Our distributors keep asking for a complete air-operated ball valve for 2-inch process lines, one they can bolt in, connect to air and a controller, and forget. Today the plants buy the valve, the drive and the controls separately and lose a day making them fit. It's for water and mild chemicals up to 80 °C, at 16 bar, and we test every shell at 24. Reckon on 3,000 a year. It's a middle-of-the-market product: sound, not fancy, and cost counts.

It goes between DN50 PN16 flanges to EN 1092-1 (four 18 mm holes on 125 mm). Keep it under 230 mm face to face, with at least 45 mm clear when open, no more than 450 mm above the pipe's centre, and under 20 kg. Plant air comes in dirty on a G1/4 line, normally at 5.5 bar. It sags to 3 and can reach 8: the valve must still move at 3, and nothing may give at 8, even with the ball stuck. 24 V DC opens it. If power goes it shuts; if air goes it stays where it is. Expect 30 moves a day for ten years. Fitters want to trim each end position by at least 3 degrees either way.

The controller needs a contact at each end of travel, good for 250 V and 5 A, through G3/4 cable entries. People on either side of the pipe must see whether it's open. It stands outdoors and gets hosed down (IP66), and some sites have group IIB vapours, so IEC 60079 applies. Customers must be able to swap the valve, drive or controls for another make, so use the ISO 5211 and VDI/VDE 3845 faces. We have our own turning, milling, grinding, gear cutting, welding and assembly, and regular suppliers for forgings, all sorts of castings, extrusions, mouldings, rubber, sheet metal, springs, heat treatment and coatings.

**Design reasoning**

## What the line and the air ask for

The torque comes first. With an 80 mm ball, the line pushes it onto its seat with 1.6 × π × 30² = 4.5 kN. The seat's slope turns that into 6.3 kN at the ball's surface. At a friction of 0.1 and a 35 mm arm that is 22 Nm. I allow 40 Nm, to cover seat preload, packing and sticking after a long rest.

The drive should give 1.5 times that, 60 Nm, on the weakest air of 3 bar. That means 20 Nm per bar. The same drive at 8 bar then sets the strength of everything between piston and ball.

## The main choices

| Question | Taken | Alternative | Why it loses |
| --- | --- | --- | --- |
| Holding the ball | Floats between two seats | Ball on trunnions | The seat sees only 4.5 kN over 704 mm², 6.4 MPa; trunnions add bearings and sprung seats |
| Body | Two pieces, one joint | Three pieces | A second gasket and set of studs |
| Drive | Two opposed rack pistons, 92 mm bore | One piston | Needs a 130 mm bore for the same torque, and pushes the pinion sideways |
| Return | Air both ways | Return spring | It would move the valve when air fails, and takes torque from the air stroke |
| End stops | Cam on the pinion, two screws | Screws in the end caps | These catch the pistons only on the way out |
| Signals | Microswitches in a flameproof box | Intrinsically safe sensors | They can't switch 250 V and 5 A |

## A ball that seals by moving

The ball's 13 mm slot runs along the pipe when the valve is shut, so line pressure can slide the ball onto the downstream seat. Closing the body joint metal to metal takes up 0.2 mm, which preloads the seats for low pressure. A 4 mm hole relieves liquid trapped round the open ball. The port's edge is rounded to 1 mm, as a sharp one could scrape the seats.

The stem goes in from inside. Its 29.4 mm collar cannot pass the 24.1 mm bore, so pressure can't blow it out. Above an O-ring, two disc springs press the packing with 1.75 kN over 254 mm², 6.9 MPa, and follow it as it wears. A saddle over the stem's square locks the nut.

## Torque from weak air

With a pitch radius of 18 mm, two 92 mm pistons give 2 × 0.1 × π × 46² × 0.018 = 23.9 Nm per bar: 72 Nm at 3 bar, 132 at 5.5 and 191 at 8. An 80 mm bore would give only 54 Nm at 3 bar.

The pinion has 18 teeth of module 2. That avoids undercut, and its 40 mm tip circle passes up through the 41.2 mm lower bush. A quarter turn moves each piston 28.3 mm. At each stop two teeth of a rack share the load. Acetal pads behind the racks take the force that spreads the teeth.

The stop screws stand 16 mm off the axis, so at 8 bar the cam meets one with 191 / 0.016 = 12 kN. That is 327 MPa in an M8 thread, within the 600 MPa yield of a class 80 screw, but only while the cam meets it squarely. Trimming an end by 5 degrees takes 1.0 mm of screw inward or 1.6 outward. Trimmed inward, the screw's edge meets the tilted cam at an arm of 10.8 mm: 191 / 0.0108 = 17.7 kN, or 484 MPa, and the push 3.4 mm off its centre bends it past yield. Trimmed outward, the cam's corner pushes at least 1.4 mm off centre, which bends it past yield too. The cam's top edge is chamfered because the round bore closes in above it.

## Air without loose pipes

The solenoid valve bolts straight to the housing. One port feeds the space between the pistons. The other feeds a 5 mm gallery along the housing, and a channel in each cap leads on to the end chamber. One O-ring per cap seals round both bore and gallery.

With the coil off, the solenoid valve's spring sends air to the ends and shuts the ball. A filter-regulator cleans the supply and a lubricator oils it. They stand beside the switch box, not on it, which saves height.

## Signals in a gas zone

The box must cool any flame that leaves it, so the close joints come first and the seals lie outside them. The path is 13 mm at the cover, 15.6 mm at the lower shaft and 12.9 mm at the upper one, against 12.5 mm for group IIB. The upper shaft can sink by its 0.2 mm of end play, which leaves 12.7 mm; with its O-ring groove 0.3 mm lower it would be only 12.4. The tolerances of bush, circlip and grooves may take no more than 0.2 mm of the 12.7 together.

Seats and packing of PTFE could leave the ball and stem insulated, free to gather charge and spark. So one spring plunger in the stem's foot presses on the ball, and another in its side on the body. An earth screw under a corner lug of the box takes the plant's own wire.

The pinion's top slot turns the box shaft and its two cams. With the cover off, the cams reset by hand in 6 degree steps. A blade and a flared fork carry the turn to the indicator, so the cover lifts off complete. Black-shaded windows face both sides of the pipe and show red for shut, yellow for open.

## How the pieces are made

| Pieces | Material | Process | What it asks of the shape |
| --- | --- | --- | --- |
| Body, end piece, ball | 316 | Investment cast, machined; ball ground and polished | Even walls, fillets, stock on sealing faces |
| Stem | Duplex 1.4462 | Turned, milled, drilled | Thread relief |
| Gland ring; box and indicator shafts | 304; 303 | Turned; shafts also milled | Plain steps and flats |
| Seats, gasket, packing, thrust washer | PTFE | Turned | Plain rings |
| Housing | 6063-T6 | Extruded, bored, honed, hard anodised | One section, gallery included |
| Caps, pistons | A380 | Die cast, then machined; caps coated | Draft, cored thick places |
| Pinion, stop cam | C45 | Turned or milled, broached, hardened, nickel plated; pinion hobbed | Hob run-out; round corners in the cam's square |
| Pinion bushes | Bronze above, acetal below | Turned | Lead-ins for O-rings |
| Box base, cover | A356 | Gravity die cast, milled, coated | Draft; solid lugs are allowed |
| Piston bands, pads, cams, carriers | Acetal | Moulded | Draft, no undercuts |
| Rotor, flag, shade; dome | ABS; PC | Moulded | Even walls |
| Brackets, air set plate | S235; S355 | Laser cut, bent, coated | Holes clear of bends |
| Lock saddle; pinion washer; nameplate | 304; acetal; aluminium | Laser cut; saddle also bent | Flat blanks |
| Cam spring; air tube | 304 | Coiled; bent | Straight tube ends |

At 3,000 valves a year, 3,000 caps of each hand and 6,000 pistons justify die-casting tools.

Bought in: solenoid valve with flameproof coil, air set and gauge, switches, terminals, fittings, silencers, box bushes, disc springs, spring plungers, seals and fasteners.

## Putting it together

1. Press the two spring plungers into the stem. Fit one seat and the stem, then packing, gland, springs, nut and saddle. Add the ball, gasket, second seat and end piece, then pressure test.
2. Press the bushes into the housing and lay the cam in the bore. Push the pinion up through it and fit washers and circlip.
3. Run both pistons in together, then fit caps and stop screws. Bolt the actuator to the valve.
4. Screw the bracket's feet and the air set plate to the actuator. Build the box, fix it to its bracket, and the bracket to the feet.
5. Fit solenoid valve, tube and air set; set the stops, and the cams with the cover off; cycle and leak test.

## Verdicts

| Target | Verdict |
| --- | --- |
| PN16 flanges; under 230 mm long; 45 mm clear | Met: 200 mm; 50 mm, and still over 46 with the open end trimmed by 3 degrees. The screws allow 5, which leaves only 44.5, so the fitting instructions must stop that end at 4 |
| 450 mm above pipe centre; 20 kg | Met: 382 mm, 17 kg |
| 24 bar shell test | To be tested; barrel hoop stress 2.4 × 42 / 8 = 13 MPa |
| 80 °C | To be tested |
| Moves at 3 bar | To be tested: 72 Nm against an estimated 40. But the drag of seats squeezed 0.1 mm each is only guessed in this; it must be worked out first, and the squeeze reduced if it is too much |
| Nothing gives at 8 bar, ball stuck | Missed in part: the stem's square sees 189 MPa of shear, and 130 at 5.5 bar. In annealed 316 its skin would yield at 200 / √3 = 115. Duplex 1.4462, which at 100 °C still yields only at 360 MPa, or 360 / √3 = 208 MPa in shear, holds, but its bar costs more. Whether the ball's softer slot also takes the 191 Nm must still be worked out. Stop screws trimmed either way don't hold: thicker ones with domed tips must be designed |
| Shuts without power, stays put without air | Shutting met by the solenoid valve's spring; staying put relies on seat friction, to be tested |
| 30 moves a day, ten years | To be tested; I estimate 125 to 138 MPa in the pistons at 8 bar, which at worst reaches their fatigue strength of 138. Their weakest section must be worked out closely, and thickened if need be, before the dies are cut |
| 3 degrees of trim | Met: 5 either way at the shut end, 4 at the open one |
| 250 V, 5 A contacts; G3/4 entries; G1/4 air | Missed in part: switches rated 10 A. But each may stay pressed until the valve is about 15 degrees from its end; on the way from shut, the ball has by then begun to open. The shut cam's lobe and setting must be worked out afresh, and tested, so that its switch lets go first |
| Seen from both sides | To be tested |
| IP66 | To be tested, with glands in place of the transit plugs |
| IEC 60079, IIB | To be tested and certified: the shortest flame path keeps 12.9 - 0.2 - 0.2 = 12.5 mm after end play and tolerances, and the box has an outer earth screw. The resistance from ball to body, through the two spring plungers, must be measured |
| ISO 5211, VDI/VDE 3845 faces | Missed in part: holes, square and slot fit, and the valve's F07 pad has a 55 mm recess, 3.2 mm deep, without which a drive with a spigot wouldn't sit on it. But the spigot must be open 39 mm inside, to clear the lock saddle, which stands 87 - 84.5 = 2.5 mm above the foot of a 3 mm spigot. Drives with a narrower opening won't fit |
| Cost | Not costed: needs suppliers' prices and our own machining times |

Some other weak spots stay open. The box bracket's M5 threads have only three turns in the sheet and may need weld nuts, and nothing positively centres the box over the pinion, which calls for a dowel or a setting gauge. The stop lock nuts have no washers, so their grip must be tried under vibration. Another make's spigot all but closes the 1.5 mm vent groove in the valve's pad, so a leak at the stem may get into that drive; the groove must be cut deeper than the recess. The thick places behind the body's seat and in the box cover's hub may hold voids, so the first castings should be sectioned or X-rayed.

The model that follows has no new shut cam or stop screws yet, and its ball's slot is unproven. All three hold up its release.

design.py (build123d, millimetres) builds the pieces and their assembly, and ends with product, the parts list, where each made piece names the folder of its shop programs. Its other words: bodies: what moves as one, the first standing still; joins: how the copies of a body hold; joints: a tree, each at 0 in the pose drawn; holds_by: the pair that keeps a setting, or hand, or load; stops: copies that meet at the end of a range; couples: gears, screws, belts and cables; followers: pushed along until they touch; cables: drawn only; order: each copy with the way it comes from, and how far; show: about six seconds of the product at work; stands: false if it is held, hung or bolted down; mounted: what a wall, door or bench holds; in_place: wound, tied or threaded where it sits; yearly: how many are made in a year; spec: the ratings, loads, sizes and flows of such a product; turn: leaves its place by turning. Part 1 of 3:

FILE: design.py
"""DN50 PN16 flanged ball valve with double-acting air actuator, limit switch box, solenoid valve and air set."""

from math import atan2, cos, degrees, hypot, pi, radians, sin, sqrt, tan

from build123d import *


PITCH = {2.5: 0.45, 3: 0.5, 4: 0.7, 5: 0.8, 6: 1, 8: 1.25, 10: 1.5}
G18, G14, G34 = (9.728, 0.907), (13.157, 1.337), (26.441, 1.814)  # ISO 228 pipe threads: diameter, pitch
DRAFT = 1.5
LEAD_IN, LEAD_L = 0.7, 0.7 / tan(radians(30))  # the mouth of a bore that a seal enters
LINE_BAR, BREAKAWAY_NM, AIR_BAR, MOST_AIR_BAR = 16, 40, 5.5, 8

# Valve, about the ball's centre. Pipe flanges to EN 1092-1, DN50 PN16
BORE = 50
FLANGE_D, FLANGE_T, RAISED_D, RAISED_T = 165, 16, 102, 2
FLANGE_PCD, FLANGE_HOLE = 125, 18
BODY_FACE, END_FACE = 93, -107
PIPE_R, BARREL_R = 33, 50
SPLIT, JOINT_GAP, JOINT_T, JOINT_SIDE, JOINT_STUD = -20, 1, 13, 104, 41
BALL_R, BALL_FACE, CAVITY_R = 40, 30.5, 42
SLOT_W, SLOT_FLOOR, SLOT_PLAY, BALL_VENT = 13, 30, 0.2, 4
SEAT_R, SEAT_FRONT, SEAT_BACK = 31, 26.5, 33
RECESS_R, RECESS_DEEP, GASKET_T = 47, 3, 1.5
DRAW_UP = 0.2  # the joint's nuts close this gap, metal on metal, and so squeeze gasket and seats
STEM_D, STEM_SQUARE, SQUARE_Z, STEM_TOP, STEM_PITCH = 24, 17, 85.5, 105.5, 1.5  # ISO 5211 square 17, for 250 Nm
COLLAR_R, COLLAR_Z, THRUST_Z, THRUST_T, THRUST_R, STEM_LEAD = 14.7, 40.5, 44, 1.5, 15, 0.5
STEM_GROOVE = (51, 53.7, 10.4)  # from, to, radius
PACKING_R, PACKING_Z, PACKING_T, GLAND_T, DISC_H, STEM_NUT_H, STEM_NUT_AF = 15, 60, 3, 7, 2, 7, 32
SADDLE_T, SADDLE_HALF, SADDLE_TAB, SADDLE_H, SADDLE_PLAY = 1.5, 14, 8, 9, 0.3
PAD_Z, PAD_T, PAD_SIDE, WELL_R, WELL_FLOOR, WELL_VENT = 87.5, 9, 70, 21.5, 69, (4, 1.5)
STEM_NECK_R, CUP_R, STEM_CORE_R = 19.5, 25, 10.5  # the cup leaves room for a ring spanner on the pad's nuts
F07 = 35 / sqrt(2)  # ISO 5211 F07: four M8 on a 70 circle
PAD_RECESS = (27.55, 3.2)  # radius, depth: takes the 55 mm spigot of another make's drive
VALVE_Z = FLANGE_D / 2
GLAND_Z = PACKING_Z + 2 * PACKING_T
STEM_FOOT, STEM_PLAY, STEM_RELIEF = SLOT_FLOOR + 0.5, 0.02, (GLAND_Z + 3, GLAND_Z + 6.5, 10.8)
SADDLE_X = (STEM_NUT_AF + SADDLE_PLAY) / 2 + SADDLE_T
PORT_EDGE = 1  # rounds the ball's port, to spare the seats
CONTACT_D, CONTACT_L, CONTACT_REACH = 4, 5, 0.48  # spring plungers that earth the ball, drawn pressed in
CONTACTS = [Location((8, 0, STEM_FOOT), (180, 0, 0)), Location((STEM_D / 2 - 0.45, 0, 57), (0, 90, 0))]  # onto the ball's slot, onto the body's bore

# Actuator, about the middle of its bore
HALF_L, HALF_H, HALF_W, SHELL_R = 94, 60, 49, 52
TOP_HALF, SHOULDER, CORNER_Z, LEDGE_Y, LEDGE_Z = 25, 54.5, 49.5, -60, -17
CYL_R = 46
CAP_SCREW, CAP_RIM, CAP_FLANGE, CAP_L, CAP_R, CAP_TIP_R = 42, 7, 13, 39, 51, 44
CAP_WALL, CAP_RIB, CAP_SEAL_R, CAP_GROOVE = 4, 3, 48.4, (2.5, 1.35)
GALLERY, GALLERY_D, SEAL_LOBE_R, CHANNEL_W, CHANNEL_DEEP = (-42.5, -30.5), 5, 5, 4.6, 9.5
GALLERY_R, GALLERY_TURN = hypot(*GALLERY), degrees(atan2(GALLERY[1], GALLERY[0]))
PORT_X, PORT_Z, NAMUR_Z = 12, -38, 16  # VDI/VDE 3845: two G1/4 ports, four M5 on 24 x 32
PORT_DEEP, FEED_D, FEED_Z = (13, 20), 5, -41  # to the middle chamber and to the gallery
TOP_HOLES, AIR_HOLES, TOP_Y = 40, 65, 15  # VDI/VDE 3845: M5 on 80 x 30 and 130 x 30
STOP_X, STOP_Z, STOP_L = 16, 34.5, 45
STOP_RECESS = (10, 1.3)  # diameter, depth: the lock nut, at 5 Nm, seats round it and presses the O-ring into the screw's thread
MODULE, TEETH, FACE_HALF, BACKLASH = 2, 18, 20, 0.15
TOOTH_TURN = 90 / TEETH  # a quarter pitch: two teeth of each rack share the load at either stop
PITCH_R = MODULE * TEETH / 2
TRAVEL = 90
STROKE, NM_PER_BAR = PITCH_R * radians(TRAVEL), 2 * pi * CYL_R**2 * PITCH_R / 10000
PINION_FOOT, PINION_TOP, SOCKET_DEEP, DRIVE_SLOT = -59.5, 80, 19, 4  # ISO 5211 square 17 below, VDI/VDE 3845 slot above
LOW_R, LOW_SEAT_R, LOW_BUSH, LOW_GROOVE = 20.5, 22.5, (-57.5, -52), (-50.5, -47.3, 18.75)
HIGH_R, HIGH_SEAT_R, HIGH_BUSH, HIGH_GROOVE = 10, 12, (46.5, 53), (55, 57.5, 8.6)
LOW_LEAD, HIGH_LEAD = (1.4, 20), (1.8, 15)  # length, angle: ISO 3601-2 lead-ins from each bush into the housing's seal bore
PINION_PLAY, LOW_PLAY, BUSH_GRIP, BUSH_FLANGE_R, BUSH_NOSE = 0.02, 0.2, 0.04, 13.5, (0.8, 0.3)
LOW_BUSH_R, HIGH_BUSH_R = LOW_R + 0.1, HIGH_R + 0.07
PINION_FOOT_R, NECK, CAM_SEAT_R = 22.2, (-37, -FACE_HALF, 15), 12.9  # the neck lets the hob run out
CLIP_GROOVE = (62, 63.3, 9.5)  # DIN 471, 20 x 1.2
CAM_R, CAM_FLAT, CAM_T, CAM_SQUARE, CAM_CORNER_R, CAM_Z = 28.5, 21, 12, 21, 3, 26
CAM_HEEL_R, CAM_CHAMFER = 20, 3.5  # the heel clears the stop screws, the chamfer the cylinder bore
PISTON_X, CROWN_R, CROWN_T, CROWN_WEB, GUIDE_PLAY, PAD_W, CHUCK_L = 41, 45.7, 18, 4.5, 0.1, 30, 12
RACK_L, RACK_HALF, RACK_BACK, RACK_DRAFT, RIB_W, RIB_PITCH = 77, 19.5, 26, 0.55, 5.4, 13
RACK_GAPS = range(-6, 3)  # in pitches
SHANK_L, SHANK_FACE, SHANK_R, CROWN_RIB_W, CROWN_RIB_R = 22, 20.5, (2, 8), 4, 41.7  # the rack's plain shank, blended into the last tooth and the crown
BAND_GROOVE, SEAL_GROOVE, PAD_GROOVE = (2.5, 8, 44.4), (10.5, 15.2, 43.1), (-69, -49, 43)
ACTUATOR_Z = VALVE_Z + PAD_Z + HALF_H
DECK_Z = ACTUATOR_Z + HALF_H

# Switch box, about its shaft in the joint face
BOX_X, BOX_HALF_L, BOX_HALF_W, BOX_BOW, RIM_T = 4.5, 72, 54, 61, 7
BOX_SCREWS = [(BOX_X + x, s * y) for x, y in ((-67, 53), (0, 58.5), (67, 53)) for s in (-1, 1)]
LID_L, LID_W, LID_H, BOX_WALL, SEAT_H, LUG_H, LUG_T = 116, 89, 34, 4, 15.5, 22, 10
ROOM_L, ROOM_W, ROOM_R, FLAME_PATH = 108, 75, 5, 13  # IEC 60079-1, group IIB: 12.5 of unbroken joint at cover and shafts, the seals outside it
TUB_L, TUB_W, TUB_H, FEET_Z, F05 = ROOM_L + 2 * BOX_WALL, ROOM_W + 2 * BOX_WALL, 32, -41, 25 / sqrt(2)  # ISO 5211 F05 under the box
FLOOR_Z = BOX_WALL - TUB_H
ENTRY_X, ENTRY_Y, ENTRY_Z, ENTRY_W, ENTRY_DEEP = 48.5, 77.5, -16, 37, 14
ENTRY_END = ROOM_W / 2 - ROOM_R - 2
SEAL_GROOVE_W, SEAL_DEEP = 3, 1.5  # groove for the cover's O-ring
SEAL_OUT = FLAME_PATH + SEAL_GROOVE_W / 2
SEAL_L, SEAL_W, SEAL_R = ROOM_L + 2 * SEAL_OUT, ROOM_W + 2 * SEAL_OUT, ROOM_R + SEAL_OUT
BOSS_R, BOSS_Z, DOME_SCREW_R, DOME_SEAL_R, DOME_GROOVE = 37.5, 40, 31, 25, (2, 1.15)
DOME_R, DOME_RISE, DOME_WALL, DOME_FLANGE_R, DOME_LUG_T = 23, 16, 2, 34.5, 4
SHADE_R, ROTOR_R, SHELL_T, ROTOR_HUB_R = 20.4, 18.2, 1.5, 6.6
FLAG_R = ROTOR_R - SHELL_T - 0.1
PLATE_T, PLATE_END, PLATE_HALF, RIVETS = 0.5, 59, 41, [(40, -36), (40, 36)]
SHAFT_R, SHAFT_TOP_R, SHAFT_FLATS, BLADE_Z, SHAFT_TOP = 6, 5, 10.4, 13, 20.5
FORK_Z, FORK_DEEP, FORK_SLOT, FORK_MOUTH, COVER_BUSH_Z, ROTOR_Z, ROTOR_FLATS, INDICATOR_TOP = 14, 7.5, 4.5, 11, 24, 45, 8, 51
HUB_Z, CARRIER_Z, CARRIER_T, SPLINE_H, SPLINES, CAM_LIFT = -21, -19, 2, 2.5, 60, 3
TRIP_R, LOBE_R, LOBE_DWELL, LOBE_RAMP, TRIP_T, SPRING_D, SPRING_WIRE = 10.5, 13.2, 30, 17, 5, 19, 1.2
SWITCH_T, SPACER_H, SWITCH_TURN, SWITCH_HOLES = 10.3, 10, -12, [(-11.1, 5.15), (11.1, -5.15)]  # V3 microswitch
LEVER_PIN, ROLLER_AT, ROLLER_R, LEVER_FREE, LEVER_SWING, PRESSED = (-11.5, 8.2), (25, 3.6), 2.4, 6.89, 6.8, 6
STRIP_X, STRIP_HOLE, POLES, POLE_PITCH, POLE_SCREW, POLE_Z, POST_Z, EARTH_AT = 30, 24, 8, 8, 4.2, 3.4, -20, (-38, -26)
OUTER_EARTH = (-53.5, 54.5)  # under a corner lug of the base
TRIP_Z = CARRIER_Z + CARRIER_T
TRIP_RISE = SWITCH_T + SPACER_H
SWITCH_Z = TRIP_Z + (TRIP_T - SWITCH_T) / 2
SHAFT_CLIP_Z = TRIP_Z + TRIP_RISE + TRIP_T + CARRIER_T
SHAFT_GROOVES = [(FEET_Z - 1.2, FEET_Z - 0.1, 5.75), (FEET_Z + 2, FEET_Z + 4, 4.8), (SHAFT_CLIP_Z, SHAFT_CLIP_Z + 1.1, 4.8)]
INDICATOR_GROOVES = [(COVER_BUSH_Z + FLAME_PATH + 0.3, COVER_BUSH_Z + FLAME_PATH + 2.3, 3.8), (BOSS_Z + 0.1, BOSS_Z + 1.2, 4.8)]  # 0.3 makes up for the shaft's end play
FORK_TOP = COVER_BUSH_Z - 0.1
SHAFT_PLAY, SHAFT_COLLAR_R, SHAFT_STEP, TONGUE = 0.02, 7.5, SHAFT_CLIP_Z - 0.3, DRIVE_SLOT - 0.1
ROLLER = Vector(LEVER_PIN) + Vector(ROLLER_AT).rotate(Axis.Z, LEVER_FREE - PRESSED)  # in its switch, when a cam's lobe is under it
SWITCH_PLACE = Rot(0, 0, SWITCH_TURN) * Location((-LOBE_R - ROLLER_R, 0, 0), (0, 0, -90)) * Pos(-ROLLER)
SWITCH_POSTS = [tuple((SWITCH_PLACE * Pos(*hole)).position)[:2] for hole in SWITCH_HOLES]

# Brackets, from the actuator's top face
SHEET, BEND_R = 2.5, 2
BRACKET_H, BRACKET_HALF, BRACKET_W, LEG_END, SIDE_BOLT = 30, 50.5, 60, 5.5, (22.5, 13)
FOOT_TOE, FOOT_H = 32, 21
AIR_PLATE_X, AIR_PLATE_TOE, AIR_PLATE_SIDES = -73.5, -55, (-21, 31)  # back edge
AIR_PLATE_EDGE = [(AIR_PLATE_SIDES[1], 40), (38, 90), (38, 123), (2, 123), (AIR_PLATE_SIDES[0], 40)]  # lower part
AIR_BOLTS, AIR_BOLT_Z = (13, 27), 113
BOX_Z = DECK_Z + BRACKET_H - FEET_Z
SHAFT_FOOT = ACTUATOR_Z + PINION_TOP + 0.5 - BOX_Z

# Solenoid valve, about the middle of its mounting face; air set, about the middle of its air line
SOL_L, SOL_T, SOL_H, EXHAUST_X, PILOT_END, COIL_END, COIL_TOP, GLAND_X, GLAND_TOP, EARTH_PAD = 66, 27, 40, 22.5, -58, -95, 44, -74, 84, 3
AIR_X, AIR_Z, UNIT_Y, ELBOW_Y = -105, 392, 20, -51
TUBE_D, TUBE_WALL, TUBE_BEND, TUBE_TOP, TUBE_RUN_Z, TUBE_FOOT = 8, 1, 16, 380, 291, 221
SOL_Z = ACTUATOR_Z + PORT_Z
SUPPLY_Y = LEDGE_Y - SOL_T / 2
CABLE_D, TAPE_T = 8.5, 1.5

UP, DOWN = (Align.CENTER, Align.CENTER, Align.MIN), (Align.CENTER, Align.CENTER, Align.MAX)
CUT = Mode.SUBTRACT


# Features that many pieces share


def lathe(profile, axis=Axis.Z, rounds=(), mode=Mode.ADD):
    """Revolves (along, radius) points; rounds lists (point, radius) for the corners that are blended."""
    with BuildSketch(Plane.XY if axis == Axis.X else Plane.ZX, mode=Mode.PRIVATE) as section:
        Polygon(*profile, align=None)
        for point, radius in rounds:
            fillet(section.vertices().sort_by_distance(point)[0], radius)
    revolve(section.sketch, axis, mode=mode)


def groove(start, end, floor, rim):
    return [(start, rim), (start, floor), (end, floor), (end, rim)]


def post(radius, z0, z1, draft=0.0, mode=Mode.ADD):
    """A round boss or hole from z0 to z1 that narrows by its draft."""
    with Locations(Location((0, 0, z0), (180 * (z1 < z0), 0, 0))):
        if draft:
            Cone(radius, radius - abs(z1 - z0) * tan(radians(draft)), abs(z1 - z0), align=UP, mode=mode)
        else:
            Cylinder(radius, abs(z1 - z0), align=UP, mode=mode)


def drilled(d, depth):
    post(d / 2, 0, -depth, mode=CUT)
    with Locations(Location((0, 0, -depth), (180, 0, 0))):
        Cone(d / 2, 0, d / 2 * tan(radians(20)), align=UP, mode=CUT)


def tap_drill(d):
    return round(d - PITCH[d] + 0.001, 1)


def tapped(d, depth):
    post(d / 2, 0, -depth, mode=CUT)
    drilled(tap_drill(d), depth + 2 * PITCH[d])


def drafted(outline, z0, z1, edge=0.0, angle=DRAFT):
    """The outline drawn from z0 to z1, narrowing by its draft, with its far edge rounded."""
    with BuildPart(mode=Mode.PRIVATE) as body:
        extrude(outline, abs(z1 - z0), (0, 0, 1))
        if angle:
            draft(body.faces().sort_by(Axis.Z)[1:-1], Plane.XY, angle)
        if edge:
            fillet(body.faces().sort_by(Axis.Z)[-1].edges(), edge)
    return Pos(0, 0, z0) * (body.part if z1 > z0 else body.part.mirror(Plane.XY))


def block(at, length, width, corner, z0, z1, edge=0.0, draft=DRAFT):
    with BuildSketch(mode=Mode.PRIVATE) as outline:
        with Locations(at):
            RectangleRounded(length, width, corner)
    return drafted(outline.sketch, z0, z1, edge, draft)


def hexagon(flats, z0, z1, sides=6):
    """A nut's or bolt head's prism with its corners turned off."""
    corner = flats / 2 / cos(pi / sides)
    edge = (corner - flats / 2) * 0.8
    with BuildPart(mode=Mode.PRIVATE) as body:
        with BuildSketch(Plane.XY.offset(z0)):
            RegularPolygon(flats / 2, sides, major_radius=False)
        extrude(amount=z1 - z0)
        lathe([(z0, 0), (z0, flats / 2 - 0.1), (z0 + edge, corner + 0.1), (z1 - edge, corner + 0.1), (z1, flats / 2 - 0.1), (z1, 0)], mode=Mode.INTERSECT)
    return body.part


def corners(x, y=None):
    return [(a * x, b * (y or x)) for a, b in ((-1, -1), (1, -1), (1, 1), (-1, 1))]


def make_ring(bore, outside, height):
    with BuildPart() as ring:
        post(outside / 2, 0, height)
        post(bore / 2, 0, height, mode=CUT)
    return ring.part


def ring_groove(radius, section):
    width, depth = section
    return make_ring(2 * radius - width, 2 * radius + width, depth)


# Valve


def pipe_flange(face, way, stock):
    """The outline from the pipe round a flange to the bore."""
    back, front = face - way * (RAISED_T + FLANGE_T), face - way * RAISED_T
    rim = FLANGE_D / 2
    return [(back, PIPE_R), (back, rim - 1), (back + way, rim), (front - way, rim), (front, rim - 1), (front, RAISED_D / 2), (face + way * stock, RAISED_D / 2), (face + way * stock, BORE / 2)]


def seat_pocket(way, stock):
    return [(way * x, r) for x, r in ((SEAT_BACK - stock, BORE / 2), (SEAT_BACK - stock, SEAT_R - stock), (SEAT_FRONT, SEAT_R - stock), (SEAT_FRONT, SEAT_R + 3))]


def joint_flange(x):
    with BuildSketch(Plane.YZ.offset(x), mode=Mode.PRIVATE) as outline:
        RectangleRounded(JOINT_SIDE, JOINT_SIDE, JOINT_SIDE / 2 - JOINT_STUD)
        Circle(RECESS_R + 1, mode=CUT)
    with BuildPart(mode=Mode.PRIVATE) as flange:
        extrude(outline.sketch, JOINT_T)
        chamfer([e for g in (0, -1) for e in flange.faces().sort_by(Axis.X)[g].outer_wire().edges()], 1)
    return flange.part


def flange_holes(x):
    with Locations(Plane.YZ.offset(x)), PolarLocations(FLANGE_PCD / 2, 4, 45):
        Cylinder(FLANGE_HOLE / 2, 2 * (FLANGE_T + RAISED_T) + 2, mode=CUT)


def valve_body_casting(stock=0.0):
    flange = pipe_flange(BODY_FACE, 1, stock)
    outside = [(SPLIT - stock, BARREL_R), (7, BARREL_R), (23, 42), (39, 38.5), (42, PIPE_R)]
    inside = [(8, CAVITY_R), (SPLIT + RECESS_DEEP - stock, CAVITY_R), (SPLIT + RECESS_DEEP - stock, RECESS_R - stock), (SPLIT - stock, RECESS_R - stock)]
    flare = [(WELL_FLOOR - 9, STEM_NECK_R), (WELL_FLOOR - 3, CUP_R)]
    with BuildPart() as body:
        lathe([(CAVITY_R - 8, 0), (CAVITY_R - 8, STEM_NECK_R), *flare, (PAD_Z - PAD_T, CUP_R), (PAD_Z - PAD_T, 0)], rounds=[(point, 3) for point in flare])
        add(block((0, 0), PAD_SIDE, PAD_SIDE, 9, PAD_Z - PAD_T, PAD_Z + stock, draft=0))
        post(WELL_R, WELL_FLOOR, PAD_Z + stock, mode=CUT)  # room for the stem nut and its socket
        with Locations(Location((8, 0, 0), (90, 0, 0)), Location((8, 0, 0), (-90, 0, 0))):
            add(block((0, 0), 22, 25, 2.5, 0, BARREL_R + 0.5, 1, 0))  # pads for the cast markings
        lathe([(SPLIT, 0), (SPLIT, BARREL_R - 3), (7, BARREL_R - 3), (23, 39), (23, 0)], Axis.X, mode=CUT)
        lathe(outside + flange + seat_pocket(1, stock) + inside, Axis.X, [(flange[0], 6), (outside[1], 8), (outside[2], 8), (outside[3], 2), (outside[4], 2)])
        add(joint_flange(SPLIT))
        post(STEM_CORE_R, 0, WELL_FLOOR, mode=CUT)
    return body.part


def make_valve_body():
    with BuildPart() as body:
        add(valve_body_casting())
        post(THRUST_R, CAVITY_R - 6, THRUST_Z + THRUST_T, mode=CUT)
        post(STEM_D / 2 + 0.05, THRUST_Z, PACKING_Z, mode=CUT)
        post(STEM_D / 2 + 0.05 + STEM_LEAD, THRUST_Z + THRUST_T, THRUST_Z + THRUST_T + 1, 30, CUT)  # lead-in for the O-ring
        post(PACKING_R, PACKING_Z, WELL_FLOOR, mode=CUT)
        post(PAD_RECESS[0], PAD_Z, PAD_Z - PAD_RECESS[1], mode=CUT)
        with Locations((0, 0, PAD_Z)):
            Box(PAD_SIDE, *WELL_VENT, align=DOWN, mode=CUT)  # leads a leak at the stem away from the actuator
        with Locations(corners(F07)):
            post(4.5, PAD_Z - PAD_T, PAD_Z, mode=CUT)
        with Locations(Plane.YZ), Locations(corners(JOINT_STUD)):
            post(5, SPLIT, SPLIT + JOINT_T, mode=CUT)  # M10
        flange_holes(BODY_FACE)
    return body.part

def end_piece_casting(stock=0.0):
    face, nose = SPLIT - JOINT_GAP, SPLIT + RECESS_DEEP - GASKET_T + stock
    flange = pipe_flange(END_FACE, -1, stock)
    land = SPLIT - DRAW_UP + stock
    spigot = [(nose, CAVITY_R - 4 + stock / 2), (nose, RECESS_R - 0.05 + stock), (land, RECESS_R - 0.05 + stock), (land, BARREL_R)]
    with BuildPart() as end:
        lathe(spigot + [(face - JOINT_T, BARREL_R), (face - JOINT_T, PIPE_R)] + flange + seat_pocket(-1, stock), Axis.X, [(flange[0], 6), ((face - JOINT_T, PIPE_R), 6)])
        add(joint_flange(face - JOINT_T))
    return end.part


def make_end_piece():
    with BuildPart() as end:
        add(end_piece_casting())
        with Locations(Plane.YZ), Locations(corners(JOINT_STUD)):
            post(5.5, SPLIT, SPLIT - JOINT_GAP - JOINT_T, mode=CUT)
        flange_holes(END_FACE)
    return end.part


def ball_casting(stock=0.0):
    with BuildPart() as ball:
        with BuildSketch() as section:
            Circle(BALL_R + stock)
            with Locations((BORE / 2 - stock, 0)):
                Rectangle(BALL_R, 2 * (BALL_FACE + stock), align=(Align.MIN, Align.CENTER), mode=Mode.INTERSECT)
            fillet([v for v in section.vertices() if abs(v.Y) > BALL_FACE - 1 and v.X > BORE / 2 + 0.1], PORT_EDGE)
        revolve(axis=Axis.Y)
    return ball.part


def make_ball():
    with BuildPart() as ball:
        add(ball_casting())
        with Locations((0, 0, SLOT_FLOOR)):
            Box(2 * BALL_R, SLOT_W, BALL_R, align=UP, mode=CUT)  # lets the shut ball float onto the downstream seat
        post(BALL_VENT / 2, 0, SLOT_FLOOR, mode=CUT)  # relieves the cavity round the open ball
    return ball.part

def make_seat():
    with BuildPart() as seat:
        post(SEAT_R, SEAT_FRONT, SEAT_BACK)
        post(BORE / 2 + 1, SEAT_FRONT, SEAT_BACK, mode=CUT)
        Sphere(BALL_R - 0.02, mode=CUT)
    return seat.part


def make_body_gasket():
    return make_ring(2 * CAVITY_R, 2 * RECESS_R - 0.1, GASKET_T)


def make_thrust_washer():
    return make_ring(STEM_D + 0.1, 2 * THRUST_R - 0.2, THRUST_T)


def make_packing_ring():
    return make_ring(STEM_D - 0.04, 2 * PACKING_R, PACKING_T)


def make_gland_ring():
    return make_ring(STEM_D + 0.2, 2 * PACKING_R - 0.2, GLAND_T)


def make_stem():
    r, shank = STEM_D / 2, STEM_D / 2 - STEM_PLAY
    with BuildPart() as stem:
        lathe([(STEM_FOOT, 0), (STEM_FOOT, COLLAR_R), (THRUST_Z, COLLAR_R), (THRUST_Z, shank), *groove(*STEM_GROOVE, shank), *groove(*STEM_RELIEF, shank)[:3], (STEM_RELIEF[1], r),
               (SQUARE_Z - 1.2, r), (SQUARE_Z - 0.2, r - 1), (STEM_TOP - 1, r - 1), (STEM_TOP, r - 2), (STEM_TOP, 0)])  # M24 x 1.5
        with Locations((0, 0, COLLAR_Z)), GridLocations(1, 2 * SLOT_W - SLOT_PLAY, 1, 2):
            Box(3 * COLLAR_R, SLOT_W, SLOT_W, align=DOWN, mode=CUT)  # tongue
        with Locations((0, 0, SQUARE_Z)), PolarLocations(STEM_SQUARE - 0.03, 4):
            Box(STEM_SQUARE, STEM_D, STEM_D, align=UP, mode=CUT)  # ISO 5211 square
        with Locations(*CONTACTS):
            post(CONTACT_D / 2, 1, -1, mode=CUT)
            drilled(CONTACT_D, CONTACT_L)
    return stem.part


def saddle_outline(reach):
    side = [(SADDLE_TAB, -SADDLE_HALF), (SADDLE_HALF, -SADDLE_TAB), (reach, -SADDLE_TAB), (reach, SADDLE_TAB), (SADDLE_HALF, SADDLE_TAB), (SADDLE_TAB, SADDLE_HALF)]
    with BuildSketch(mode=Mode.PRIVATE) as outline:
        Polygon(*[(s * x, s * y) for s in (1, -1) for x, y in side], align=None)
        RectangleRounded(STEM_SQUARE + SADDLE_PLAY, STEM_SQUARE + SADDLE_PLAY, 1, mode=CUT)
    return outline.sketch


def make_lock_saddle():
    """Drops over the stem's square and two flats of its nut, and locks the nut in steps of 30 degrees; the pinion keeps it down."""
    tip = SADDLE_T - SADDLE_H
    with BuildPart() as saddle:
        add(bent_strip([(SADDLE_X, tip), (SADDLE_X, SADDLE_T), (-SADDLE_X, SADDLE_T), (-SADDLE_X, tip)], SADDLE_HALF + 1, SADDLE_T, SADDLE_T))
        extrude(saddle_outline(SADDLE_X + 1), SADDLE_H, both=True, mode=Mode.INTERSECT)
    return saddle.part


# Actuator


def housing_outline():
    with BuildSketch(mode=Mode.PRIVATE) as outline:
        top = [(HALF_W, CORNER_Z), (TOP_HALF, SHOULDER), (TOP_HALF, HALF_H)]
        Polygon((LEDGE_Y, -HALF_H), (HALF_W, -HALF_H), *top, *[(-y, z) for y, z in top[::-1]], (-HALF_W, LEDGE_Z), (LEDGE_Y, LEDGE_Z), align=None)
        Circle(SHELL_R)
        fillet([v for v in outline.vertices() if abs(v.Y) > SHOULDER - 1], 2.2)
        fillet([v for v in outline.vertices() if abs(v.Y - CORNER_Z) < 0.01 or abs(v.Y - LEDGE_Z) < 0.01], 3)
        fillet([v for v in outline.vertices() if abs(hypot(v.X, v.Y) - SHELL_R) < 0.01 and abs(abs(v.X) - HALF_W) < 0.01], 10)
    return outline.sketch


def make_housing():
    front = Plane((0, LEDGE_Y, PORT_Z), x_dir=(1, 0, 0), z_dir=(0, -1, 0))
    with BuildPart() as housing:
        with BuildSketch(Plane.YZ):
            add(housing_outline())
            Circle(CYL_R, mode=CUT)
            with Locations(GALLERY):
                Circle(GALLERY_D / 2, mode=CUT)
        extrude(amount=HALF_L, both=True)
        for way in (1, -1):
            with Locations(Plane.YZ.offset(way * HALF_L)), Locations(corners(CAP_SCREW)), Locations(Rot(90 - 90 * way, 0, 0)):
                tapped(8, 15)
            with Locations(Plane.YZ):
                post(CYL_R + 0.6, way * HALF_L, way * (HALF_L - 1.1), 30, CUT)  # lead-in for the seals
        post(LOW_SEAT_R, -HALF_H, LOW_BUSH[1], mode=CUT)
        post(LOW_R + LOW_PLAY, -HALF_H, 0, mode=CUT)
        post(HIGH_R + 5, 0, HIGH_BUSH[0], mode=CUT)
        post(HIGH_SEAT_R, 0, HIGH_BUSH[1], mode=CUT)
        post(HIGH_R + 0.1, 0, HALF_H, mode=CUT)
        for bore, mouth, (length, angle) in ((LOW_R + LOW_PLAY, LOW_BUSH[1], LOW_LEAD), (HIGH_R + 0.1, HIGH_BUSH[1], HIGH_LEAD)):
            post(bore + length * tan(radians(angle)), mouth, mouth + length, angle, CUT)  # lead-in for the pinion's O-ring, its edges polished round
        with Locations((0, 0, HALF_H)), Locations(*corners(TOP_HOLES, TOP_Y), *corners(AIR_HOLES, TOP_Y)):
            tapped(5, 10)
        with Locations(Location((0, 0, -HALF_H), (180, 0, 0))), Locations(corners(F07)):
            tapped(8, 13)
        with Locations(front):
            with Locations(corners(PORT_X, NAMUR_Z)):
                tapped(5, 11.5)
            for x, deep in zip((-PORT_X, PORT_X), PORT_DEEP):
                with Locations((x, 0)):
                    post(G14[0] / 2, 0, -10, mode=CUT)
                    drilled(11.8, deep)
            with Locations((-PORT_X, FEED_Z - PORT_Z)):
                post(FEED_D / 2, 0, LEDGE_Y + 14, mode=CUT)
        with Locations(Plane.XZ.offset(HALF_W)), Locations((-STOP_X, STOP_Z), (STOP_X, STOP_Z)):
            post(4, 0, -30, mode=CUT)  # M8
            post(STOP_RECESS[0] / 2, 0, -STOP_RECESS[1], mode=CUT)
    return housing.part


def cap_flange_outline():
    with BuildSketch(mode=Mode.PRIVATE) as outline:
        Polygon(*[(s * y, z) for s in (1, -1) for y, z in ((HALF_W, -CORNER_Z), (HALF_W, CORNER_Z), (TOP_HALF, SHOULDER))[::s]], align=None)
        fillet(outline.vertices(), 4)
        Circle(SHELL_R)
        fillet([v for v in outline.vertices() if abs(hypot(v.X, v.Y) - SHELL_R) < 0.01], 10)
    return outline.sketch


def cap_seal_path():
    """Round the bore, with a lobe on x that takes in the gallery's mouth."""
    with BuildSketch(mode=Mode.PRIVATE) as path:
        Circle(CAP_SEAL_R)
        with Locations((GALLERY_R, 0)):
            Circle(SEAL_LOBE_R)
        fillet([v for v in path.vertices() if abs(v.Y) > 1], 8)
    return path.sketch


def end_cap_casting(stock=0.0):
    """The right cap, lying along z."""
    side, ceiling = HALF_W - CAP_RIB, CAP_L - CAP_WALL
    with BuildSketch() as pockets:
        Polygon(*[(s * y, z) for s in (1, -1) for y, z in ((side, CAP_RIB - CORNER_Z), (side, CORNER_Z - CAP_RIB), (TOP_HALF, SHOULDER - CAP_RIB), (12, SHOULDER - CAP_RIB), (12, 0))[::s]], align=None)
        Circle(CAP_SEAL_R + 2.5, mode=CUT)
        with Locations(corners(CAP_SCREW)):
            Circle(6.1, mode=CUT)
        with Locations(GALLERY):
            Circle(SEAL_LOBE_R + 6, mode=CUT)
        fillet(pockets.vertices(), 1.1)
    with BuildSketch() as shallow:
        Polygon((LEDGE_Y + CAP_RIB, LEDGE_Z - 6), (LEDGE_Y + CAP_RIB, CAP_RIB - HALF_H), (side, CAP_RIB - HALF_H), (side, -SHELL_R), (-HALF_W, -SHELL_R), (-HALF_W, LEDGE_Z - 6), align=None)
        with Locations((0, SHOULDER + 0.7)):
            Rectangle(2 * (TOP_HALF - CAP_RIB), 4.4)
        with Locations(GALLERY):
            Rectangle(2 * (SEAL_LOBE_R + CAP_RIB), 18, mode=CUT)
        fillet(shallow.vertices(), 1.5)
    with BuildPart() as cap:
        add([drafted(housing_outline(), -stock, CAP_RIM), drafted(cap_flange_outline(), -stock, CAP_FLANGE, 0.6)])
        lathe([(CAP_FLANGE - 1, 0), (CAP_FLANGE - 1, CAP_R - 0.5), (CAP_L, CAP_TIP_R), (CAP_L, 0)], rounds=[((CAP_L, CAP_TIP_R), 4)])
        lathe([(-stock, 0), (-stock, CYL_R - 0.3), (CAP_FLANGE, CYL_R - 0.7), (ceiling, CAP_TIP_R - 3), (ceiling, 0)], rounds=[((ceiling, CAP_TIP_R - 3), 2)], mode=CUT)
        add([drafted(pocket, -stock, CAP_FLANGE - CAP_WALL, angle=2) for pocket in pockets.sketch.faces()], mode=CUT)
        add([drafted(pocket, -stock, CAP_RIM - CAP_RIB, 0.8, 4) for pocket in shallow.sketch.faces()], mode=CUT)
        with Locations(corners(CAP_SCREW)):
            post(3.9, -stock, CAP_FLANGE, 2, CUT)
        with Locations(Rot(0, 0, GALLERY_TURN)):
            add(block((GALLERY_R - 5, 0), 10 + CHANNEL_W, CHANNEL_W, 2, -stock, CHANNEL_DEEP, 1, 3), mode=CUT)  # leads the gallery's air to the end chamber
    return cap.part


def make_right_cap():
    with BuildPart() as cap:
        add(end_cap_casting())
        with BuildSketch(Rot(0, 0, GALLERY_TURN)):
            offset(cap_seal_path(), CAP_GROOVE[0] / 2)
            offset(cap_seal_path(), -CAP_GROOVE[0] / 2, mode=CUT)
        extrude(amount=CAP_GROOVE[1], mode=CUT)
        with Locations(corners(CAP_SCREW)):
            post(4.25, 0, CAP_FLANGE, mode=CUT)
    return cap.part


def make_left_cap():
    return make_right_cap().mirror(Plane.YZ)


def rack_gap(k):
    """Where a gap between two teeth lies; gap 0 faces the pinion when the valve is shut."""
    return k * pi * MODULE + PITCH_R * radians(TOOTH_TURN) - PISTON_X


def piston_casting(stock=0.0):
    """The crown stands on z = 0 and the rack hangs below it, on the -y side."""
    with BuildSketch(mode=Mode.PRIVATE) as section:
        with Locations((0, -RACK_BACK)):
            Rectangle(2 * RACK_HALF, RACK_BACK, align=(Align.CENTER, Align.MIN))
            with GridLocations(RIB_PITCH, 1, 3, 1):
                Rectangle(RIB_W, RACK_BACK, align=(Align.CENTER, Align.MAX))
        fillet([v for v in section.vertices() if abs(v.Y + RACK_BACK) < 0.01 and abs(v.X) < RACK_HALF - 1], 1.2)
    with BuildPart() as piston:
        add(drafted(section.sketch, 0, -RACK_L, angle=RACK_DRAFT))
        split(bisect_by=Plane.XZ.offset(PITCH_R - MODULE))
        post(CROWN_R - 0.4, 0, -RACK_L, 0.7, Mode.INTERSECT)
        with BuildSketch(Plane.YZ):
            half, root, tip = pi * MODULE / 4 + BACKLASH / 2 - stock, stock - 1.25 * MODULE, 1.25 * MODULE
            with Locations([(-PITCH_R, rack_gap(k)) for k in RACK_GAPS]):
                Polygon(*[(y, s * (half + y * tan(radians(20)))) for y, s in ((root, -1), (tip, -1), (tip, 1), (root, 1))], align=None)
            Polygon((-SHANK_FACE, -SHANK_L), (tip - PITCH_R, -SHANK_L - 1), (tip - PITCH_R, 0), (-SHANK_FACE, 0), align=None)
        extrude(amount=2 * RACK_HALF, both=True, mode=CUT)
        post(CROWN_R + stock, 0, CROWN_T, 0.6 * bool(stock))
        for z, radius in zip((-SHANK_L, 0), SHANK_R):
            fillet(piston.edges().filter_by(Axis.X).sort_by_distance((0, -SHANK_FACE, z))[0], radius)
        lathe([(CROWN_T, 40.4), (CROWN_WEB, 39.8), (CROWN_WEB, 31), (CROWN_T, 30.5)], rounds=[((CROWN_WEB, 39.8), 1.5), ((CROWN_WEB, 31), 1.5)], mode=CUT)
        post(30.5, CROWN_T, CROWN_T + CHUCK_L, DRAFT)  # chucking boss
        lathe([(CROWN_T + CHUCK_L, 0), (CROWN_T + CHUCK_L, 27.5), (CROWN_WEB, 26.7), (CROWN_WEB, 0)], rounds=[((CROWN_WEB, 26.7), 1.5)], mode=CUT)
        with PolarLocations(35.5, 6, 30):
            add(block((0, 0), 13, 3.5, 0.5, CROWN_WEB - 1, CROWN_T - 1, draft=2))
        for x in (-RIB_PITCH, 0, RIB_PITCH):  # the rack's ribs go on across the back of the crown, from rim to rim
            add(block((x, 0), CROWN_RIB_W, 2 * sqrt(CROWN_RIB_R**2 - x**2), 0.5, CROWN_WEB - 1, CROWN_T - 1, draft=2))
    return piston.part


def make_piston():
    with BuildPart() as piston:
        add(piston_casting())
        for start, end, floor in (BAND_GROOVE, SEAL_GROOVE, PAD_GROOVE):
            lathe(groove(start, end, floor, CYL_R), mode=CUT)
    return piston.part


def make_piston_band():
    with BuildPart() as band:
        add(make_ring(2 * BAND_GROOVE[2], 2 * (CYL_R - GUIDE_PLAY), BAND_GROOVE[1] - BAND_GROOVE[0] - 0.3))
        with Locations((CYL_R, 0)):
            Box(10, 2, 20, mode=CUT)  # split, to spring into its groove
    return band.part


def make_guide_pad():
    """Lies with its back up; two keys drop between the rack's ribs."""
    start, end, floor = PAD_GROOVE
    with BuildPart() as pad:
        with Locations(Plane.XZ):
            Cylinder(CYL_R - GUIDE_PLAY, 40)
            Cylinder(floor, 40, mode=CUT)
        add(block((0, 0), PAD_W, end - start - 0.3, 1, floor - 4, CYL_R, draft=0), mode=Mode.INTERSECT)
        for way in (1, -1):
            add(block((way * (RIB_PITCH - RIB_W / 2 - 0.8), 0), 2, end - start - 4, 0.5, floor + 0.5, floor - 2.75))
    return pad.part


def gear_outline():
    base, root, tip = PITCH_R * cos(radians(20)), PITCH_R - 1.25 * MODULE, PITCH_R + MODULE
    involute = lambda r: sqrt((r / base) ** 2 - 1) - atan2(sqrt(r * r - base * base), base)
    half = lambda r: pi / 2 / TEETH + involute(PITCH_R) - involute(max(r, base))
    radii = [base + (tip - base) * (k / 5) ** 1.5 for k in range(6)]
    at = lambda r, angle: (r * cos(angle), r * sin(angle))
    with BuildSketch(mode=Mode.PRIVATE) as gear:
        with BuildLine():
            for k in range(TEETH):
                mid = radians(90 + TOOTH_TURN) + 2 * pi * k / TEETH
                for s in (-1, 1):
                    Line(at(root, mid + s * half(root)), at(base, mid + s * half(base)))
                    Spline([at(r, mid + s * half(r)) for r in radii])
                RadiusArc(at(tip, mid - half(tip)), at(tip, mid + half(tip)), -tip)
                RadiusArc(at(root, mid + half(root)), at(root, mid + 2 * pi / TEETH - half(root)), -root)
        make_face()
    return gear.sketch


def make_pinion():
    low, high, shoulder = LOW_R - PINION_PLAY, HIGH_R - PINION_PLAY, CAM_Z + CAM_T - 0.2
    with BuildPart() as pinion:
        lathe([(PINION_FOOT, 0), (PINION_FOOT, PINION_FOOT_R), (LOW_BUSH[0], PINION_FOOT_R), (LOW_BUSH[0], low), *groove(*LOW_GROOVE, low), (NECK[0], low), (NECK[0], NECK[2]), (FACE_HALF, NECK[2]),
               (FACE_HALF, CAM_SEAT_R), (shoulder, CAM_SEAT_R), (shoulder, high), *groove(*HIGH_GROOVE, high), *groove(*CLIP_GROOVE, high), (PINION_TOP - 1, high), (PINION_TOP, high - 1), (PINION_TOP, 0)])
        with BuildSketch():
            add(gear_outline())
        extrude(amount=FACE_HALF, both=True)
        with Locations((0, 0, CAM_Z)), PolarLocations(CAM_SQUARE - 0.03, 4):
            Box(CAM_SQUARE, CAM_SQUARE, CAM_T, align=UP, mode=CUT)
        with Locations((0, 0, PINION_TOP)):
            Box(3 * HIGH_R, DRIVE_SLOT, DRIVE_SLOT, align=DOWN, mode=CUT)
            tapped(6, 12)
        with Locations(Location((0, 0, PINION_FOOT), (180, 0, 0))):
            Box(STEM_SQUARE + 0.05, STEM_SQUARE + 0.05, SOCKET_DEEP, align=DOWN, mode=CUT)
            drilled(STEM_SQUARE + 0.5, SOCKET_DEEP + 4)
    return pinion.part


def make_stop_cam():
    with BuildPart() as cam:
        lathe([(0, 0), (0, CAM_R), (CAM_T - CAM_CHAMFER, CAM_R), (CAM_T, CAM_R - CAM_CHAMFER), (CAM_T, 0)])
        add(block((CAM_R, CAM_R), 2 * (CAM_R + CAM_FLAT), 2 * (CAM_R + CAM_FLAT), CAM_HEEL_R, 0, CAM_T, draft=0), mode=Mode.INTERSECT)  # two stop faces and the heel
        add(block((0, 0), CAM_SQUARE + 0.1, CAM_SQUARE + 0.1, CAM_CORNER_R, 0, CAM_T, draft=0), mode=CUT)
        post(CAM_SQUARE / 2 + 0.25, 0, CAM_T, mode=CUT)
    return cam.part


def bush_nose(top, seat):
    """The chamfered end that is pressed in first."""
    return [(top, seat - BUSH_NOSE[1]), (top - BUSH_NOSE[0], seat)]


def make_upper_bush():
    low, step, top, seat = CAM_Z + CAM_T + 0.1, HIGH_BUSH[0], HIGH_BUSH[1] - 0.2, HIGH_SEAT_R + BUSH_GRIP
    with BuildPart() as bush:
        lathe([(top, HIGH_BUSH_R), *bush_nose(top, seat), (step, seat), (step, BUSH_FLANGE_R), (low, BUSH_FLANGE_R), (low, HIGH_BUSH_R + LEAD_IN), (low + LEAD_L, HIGH_BUSH_R)])
    return bush.part


def make_lower_bush():
    top, seat = LOW_BUSH[1] - LOW_BUSH[0] - 0.2, LOW_SEAT_R + BUSH_GRIP
    with BuildPart() as bush:
        lathe([(top, LOW_BUSH_R), *bush_nose(top, seat), (0, seat), (0, LOW_BUSH_R + LEAD_IN), (LEAD_L, LOW_BUSH_R)])
    return bush.part


def make_pinion_washer():
    return make_ring(2 * HIGH_R + 0.3, 32, 1)


# Switch box


def box_rim(z0, z1):
    edge = [(-BOX_HALF_L, BOX_HALF_W - 2), (-53, BOX_HALF_W + 1), (0, BOX_BOW + 1), (53, BOX_HALF_W + 1), (BOX_HALF_L, BOX_HALF_W - 2)]
    with BuildSketch(mode=Mode.PRIVATE) as outline:
        Polygon(*[(BOX_X - s * x, s * y) for s in (1, -1) for x, y in edge], align=None)
        fillet(outline.vertices(), 4)
    return drafted(outline.sketch, z0, z1, 1)


def box_lugs(z0, z1):
    at_corners = [block((BOX_X + x, y), 21, 22, 4, z0, z1, 1) for x, y in corners(BOX_HALF_L - 9.5, 49)]
    return at_corners + [block((BOX_X, y), 21, 29, 3, z0, z1 + 1, 1) for y in (-51, 51)]


def cover_seal_path():
    with BuildSketch(mode=Mode.PRIVATE) as path:
        with Locations((BOX_X, 0)):
            RectangleRounded(SEAL_L, SEAL_W, SEAL_R)
    return path.sketch

def base_room(stock):
    return block((BOX_X, 0), ROOM_L, ROOM_W, ROOM_R, stock, FLOOR_Z, 2)


def box_base_casting(stock=0.0):
    near, far = ENTRY_END - BOX_WALL, ENTRY_Y + 1.5
    with BuildPart() as base:
        add([box_rim(stock, -RIM_T), *box_lugs(stock, -LUG_T), block((BOX_X, 0), TUB_L, TUB_W, 8, 0, -TUB_H, 4)])
        add([block((ENTRY_X, way * (near + far) / 2), ENTRY_W, far - near, 2.5, stock, -TUB_H - 0.5, 1.2, 1) for way in (1, -1)])
        add(base_room(stock), mode=CUT)
        post(12, FLOOR_Z - 1, FEET_Z - stock, 2)
        post(12, FLOOR_Z - 1, HUB_Z + stock, 2)
        with Locations(corners(F05)):
            post(6, FLOOR_Z - 1, FEET_Z - stock, 2)
            post(6, FLOOR_Z - 1, FLOOR_Z + 2.5, 3)  # keeps 3 mm of metal over the bracket's blind holes
        with Locations(SWITCH_POSTS):
            post(4, FLOOR_Z - 1, SWITCH_Z, 3)
        with Locations((STRIP_X, -STRIP_HOLE), (STRIP_X, STRIP_HOLE), EARTH_AT):
            post(4.5, FLOOR_Z - 1, POST_Z, 3)
        post(7, HUB_Z + stock, FEET_Z - stock, 2, CUT)
        for way in (1, -1):
            with Locations(Location((ENTRY_X, 0, ENTRY_Z), (90 * way, 0, 0))):
                post(11.5, ENTRY_Y + 3, ENTRY_END, DRAFT, CUT)
    return base.part

def make_box_base():
    with BuildPart() as base:
        add(box_base_casting())
        Box(4 * BOX_HALF_L, 2 * ENTRY_Y, 4 * TUB_H, mode=Mode.INTERSECT)
        with BuildSketch():
            offset(cover_seal_path(), SEAL_GROOVE_W / 2)
            offset(cover_seal_path(), -SEAL_GROOVE_W / 2, mode=CUT)
        extrude(amount=-SEAL_DEEP, mode=CUT)
        post(SHAFT_R + 2, FEET_Z, HUB_Z, mode=CUT)
        with Locations(BOX_SCREWS):
            post(3, 0, -LUG_T, mode=CUT)  # M6
        with Locations(Location((0, 0, FEET_Z), (180, 0, 0))), Locations(corners(F05)):
            tapped(6, 9.5)
        with Locations([(x, y, SWITCH_Z) for x, y in SWITCH_POSTS]):
            tapped(3, 5.5)
        with Locations((STRIP_X, -STRIP_HOLE, POST_Z), (STRIP_X, STRIP_HOLE, POST_Z)):
            tapped(2.5, 6.5)
        with Locations((*EARTH_AT, POST_Z)):
            tapped(4, 6.3)
        with Locations(Location((*OUTER_EARTH, -LUG_T), (180, 0, 0))):
            tapped(4, 5.5)
        for way in (1, -1):
            with Locations(Location((ENTRY_X, -way * ENTRY_Y, ENTRY_Z), (90 * way, 0, 0))):
                post(G34[0] / 2, 0, -ENTRY_DEEP, mode=CUT)
                post(12.25, 0, -ENTRY_DEEP - 3.5, mode=CUT)
    return base.part


def box_cover_casting(stock=0.0):
    ceiling = LID_H - BOX_WALL
    with BuildPart() as cover:
        add([box_rim(-stock, RIM_T), *box_lugs(-stock, LUG_H)])
        for x, y in BOX_SCREWS:
            out = (7 * (x > BOX_X) - 7 * (x < BOX_X), 7 if y > 0 else -7)
            add(block((x + out[0], y + out[1]), 13.4 + 2 * abs(out[0]), 27.4, 6.5, LUG_H + 2, SEAT_H, draft=2), mode=CUT)  # room for a screw's head
        add(block((BOX_X, 0), LID_L, LID_W, 5, 0, LID_H, 2, 2))
        lathe([(ceiling, 0), (ceiling, BOSS_R), (LID_H + 0.5, BOSS_R - 0.2), (BOSS_Z, BOSS_R - 2), (BOSS_Z, 0)], rounds=[((BOSS_Z, BOSS_R - 2), 1.5)])
        post(BOSS_R - 3.5, BOSS_Z - 1, BOSS_Z + stock, 10)  # seat for the dome
        add(block((BOX_X, 0), ROOM_L, ROOM_W, ROOM_R, -stock, ceiling, 2, 2), mode=CUT)
        post(BOSS_R - 4.5, ceiling, BOSS_Z - BOX_WALL - 0.5, 10, CUT)
        post(11, BOSS_Z - 1, COVER_BUSH_Z + 0.5, 2)
        with PolarLocations(DOME_SCREW_R, 4, 45):
            post(4.8, LID_H + 2, ceiling - 3, 2)
        with Locations(RIVETS):
            post(4.5, ceiling + 1, ceiling - 2, 3)
        post(6, COVER_BUSH_Z, BOSS_Z + stock, 2, CUT)
    return cover.part


def make_box_cover():
    with BuildPart() as cover:
        add(box_cover_casting())
        add(ring_groove(DOME_SEAL_R, DOME_GROOVE).moved(Pos(0, 0, BOSS_Z - DOME_GROOVE[1])), mode=CUT)
        post(SHAFT_TOP_R + 2, 0, BOSS_Z, mode=CUT)
        with Locations(BOX_SCREWS):
            post(3.3, 0, SEAT_H, mode=CUT)
        with Locations((0, 0, BOSS_Z)), PolarLocations(DOME_SCREW_R, 4, 45):
            tapped(5, 7.5)
        with Locations([(x, y, LID_H) for x, y in RIVETS]):
            drilled(2, 2.6)
    return cover.part


def bell(radius, mode=Mode.ADD):
    """A half sphere on a drafted skirt."""
    with BuildSketch(Plane.XZ, mode=Mode.PRIVATE) as section:
        with BuildLine():
            skirt = Polyline((0, DOME_RISE + radius), (0, 0), (radius + DOME_RISE * tan(radians(DRAFT)), 0), (radius * cos(radians(DRAFT)), DOME_RISE + radius * sin(radians(DRAFT))))
            RadiusArc(skirt @ 1, skirt @ 0, -radius)
        make_face()
    revolve(section.sketch, Axis.Z, mode=mode)


def windows(angle, start, crown, z):
    """Two sectors cut out of a bell below its crown, facing along start and opposite."""
    slope = tan(radians(angle / 2))
    with BuildSketch(mode=Mode.PRIVATE) as wedges:
        with PolarLocations(0, 2, start):
            Polygon((1, -slope), (30, -30 * slope), (30, 30 * slope), (1, slope), align=None)
        Circle(crown, mode=CUT)
        fillet(wedges.vertices(), 1.5)
    add([drafted(wedge, z + 36, z, angle=1) for wedge in wedges.sketch.faces()], mode=CUT)


def make_dome():
    with BuildPart() as dome:
        post(DOME_FLANGE_R, 0, DOME_LUG_T - 0.3, 1)
        post(DOME_FLANGE_R - 2, DOME_LUG_T, DOME_LUG_T - 1.2, 10, CUT)  # leaves a rim between the lugs
        for width, height, mode in ((12, DOME_LUG_T, Mode.ADD), (5.4, DOME_LUG_T, CUT)):
            with BuildSketch():
                for k in range(4):
                    SlotArc(Edge.make_circle(DOME_SCREW_R, start_angle=36 + 90 * k, end_angle=54 + 90 * k), width)
            extrude(amount=height, taper=2 if mode is Mode.ADD else -2, mode=mode)
        bell(DOME_R)
        bell(DOME_R - DOME_WALL, CUT)
        Box(2 * DOME_R + 0.6, 4.3, 1.7, align=UP, mode=CUT)  # keys the shade
    return dome.part


def make_shade():
    with BuildPart() as shade:
        bell(SHADE_R)
        Box(2 * DOME_R, 4, 1.6, align=UP)
        bell(SHADE_R - SHELL_T, CUT)
        windows(82, 90, 8, 3)
    return shade.part


def make_rotor():
    seat, crown = ROTOR_Z - BOSS_Z, DOME_RISE + ROTOR_R - SHELL_T - 0.1
    with BuildPart() as rotor:
        bell(ROTOR_R)
        bell(ROTOR_R - SHELL_T, CUT)
        Box(60, 60, 1, align=UP, mode=CUT)
        windows(94, 0, ROTOR_HUB_R + 1, 3)
        post(ROTOR_HUB_R, crown, seat, 0.6)
        with BuildSketch(Plane.XY.offset(seat)):
            Circle(SHAFT_TOP_R - 0.02)
            Rectangle(20, ROTOR_FLATS + 0.04, mode=Mode.INTERSECT)
        extrude(amount=INDICATOR_TOP - ROTOR_Z + 0.5, taper=0.55, mode=CUT)
        post(ROTOR_FLATS / 2 - 0.2, seat, crown, 0.6, CUT)
    return rotor.part


def make_open_flag():
    """Lines the rotor and fills its windows, which stand behind the shade's when the valve is open."""
    with BuildPart() as flag:
        bell(FLAG_R)
        bell(FLAG_R - SHELL_T, CUT)
        Box(60, 60, 1, align=UP, mode=CUT)
        post(ROTOR_HUB_R + 0.2, 0, DOME_RISE + FLAG_R, mode=CUT)
    return flag.part


def shaft_flats(across, z0, z1):
    with Locations((0, 0, z0)), GridLocations(1, across + 8, 1, 2):
        Box(20, 8, z1 - z0, align=UP, mode=CUT)


def make_box_shaft():
    r, top, tip = SHAFT_R - SHAFT_PLAY, SHAFT_TOP_R - SHAFT_PLAY, SHAFT_FOOT - DRIVE_SLOT
    with BuildPart() as shaft:
        lathe([(tip, 0), (tip, r - 0.5), (tip + 0.5, r), (HUB_Z, r), (HUB_Z, SHAFT_COLLAR_R), (CARRIER_Z, SHAFT_COLLAR_R), (CARRIER_Z, r), (SHAFT_STEP, r), (SHAFT_STEP, top),
               (SHAFT_TOP - 0.5, top), (SHAFT_TOP, top - 0.5), (SHAFT_TOP, 0)])
        for each in SHAFT_GROOVES:
            lathe(groove(*each, SHAFT_R), mode=CUT)
        shaft_flats(TONGUE, tip, SHAFT_FOOT)
        shaft_flats(SHAFT_FLATS, CARRIER_Z, SHAFT_CLIP_Z)
        shaft_flats(TONGUE, BLADE_Z, SHAFT_TOP)  # drives the indicator shaft
    return shaft.part


def make_indicator_shaft():
    """Stays in the cover with the rotor. As the cover goes on, the flared fork finds the box shaft's blade and turns into line, either way round."""
    r = SHAFT_TOP_R - SHAFT_PLAY
    with BuildPart() as shaft:
        lathe([(FORK_Z, 0), (FORK_Z, SHAFT_COLLAR_R), (FORK_TOP, SHAFT_COLLAR_R), (FORK_TOP, r), (INDICATOR_TOP - 0.5, r), (INDICATOR_TOP, r - 0.5), (INDICATOR_TOP, 0)])
        for each in INDICATOR_GROOVES:
            lathe(groove(*each, SHAFT_R), mode=CUT)
        shaft_flats(ROTOR_FLATS, ROTOR_Z, INDICATOR_TOP)
        with BuildSketch(Plane.YZ):
            with Locations((0, FORK_Z)):
                Rectangle(FORK_SLOT, 2 * FORK_DEEP)
                RegularPolygon(FORK_MOUTH / 2, 4)
        extrude(amount=SHAFT_COLLAR_R + 1, both=True, mode=CUT)
    return shaft.part


def polar(radius, angle):
    return radius * cos(radians(angle)), radius * sin(radians(angle))


def splines(play):
    Polygon(*[polar(8.3 + play + 0.6 * (k % 2), 180 * k / SPLINES) for k in range(2 * SPLINES)], align=None)
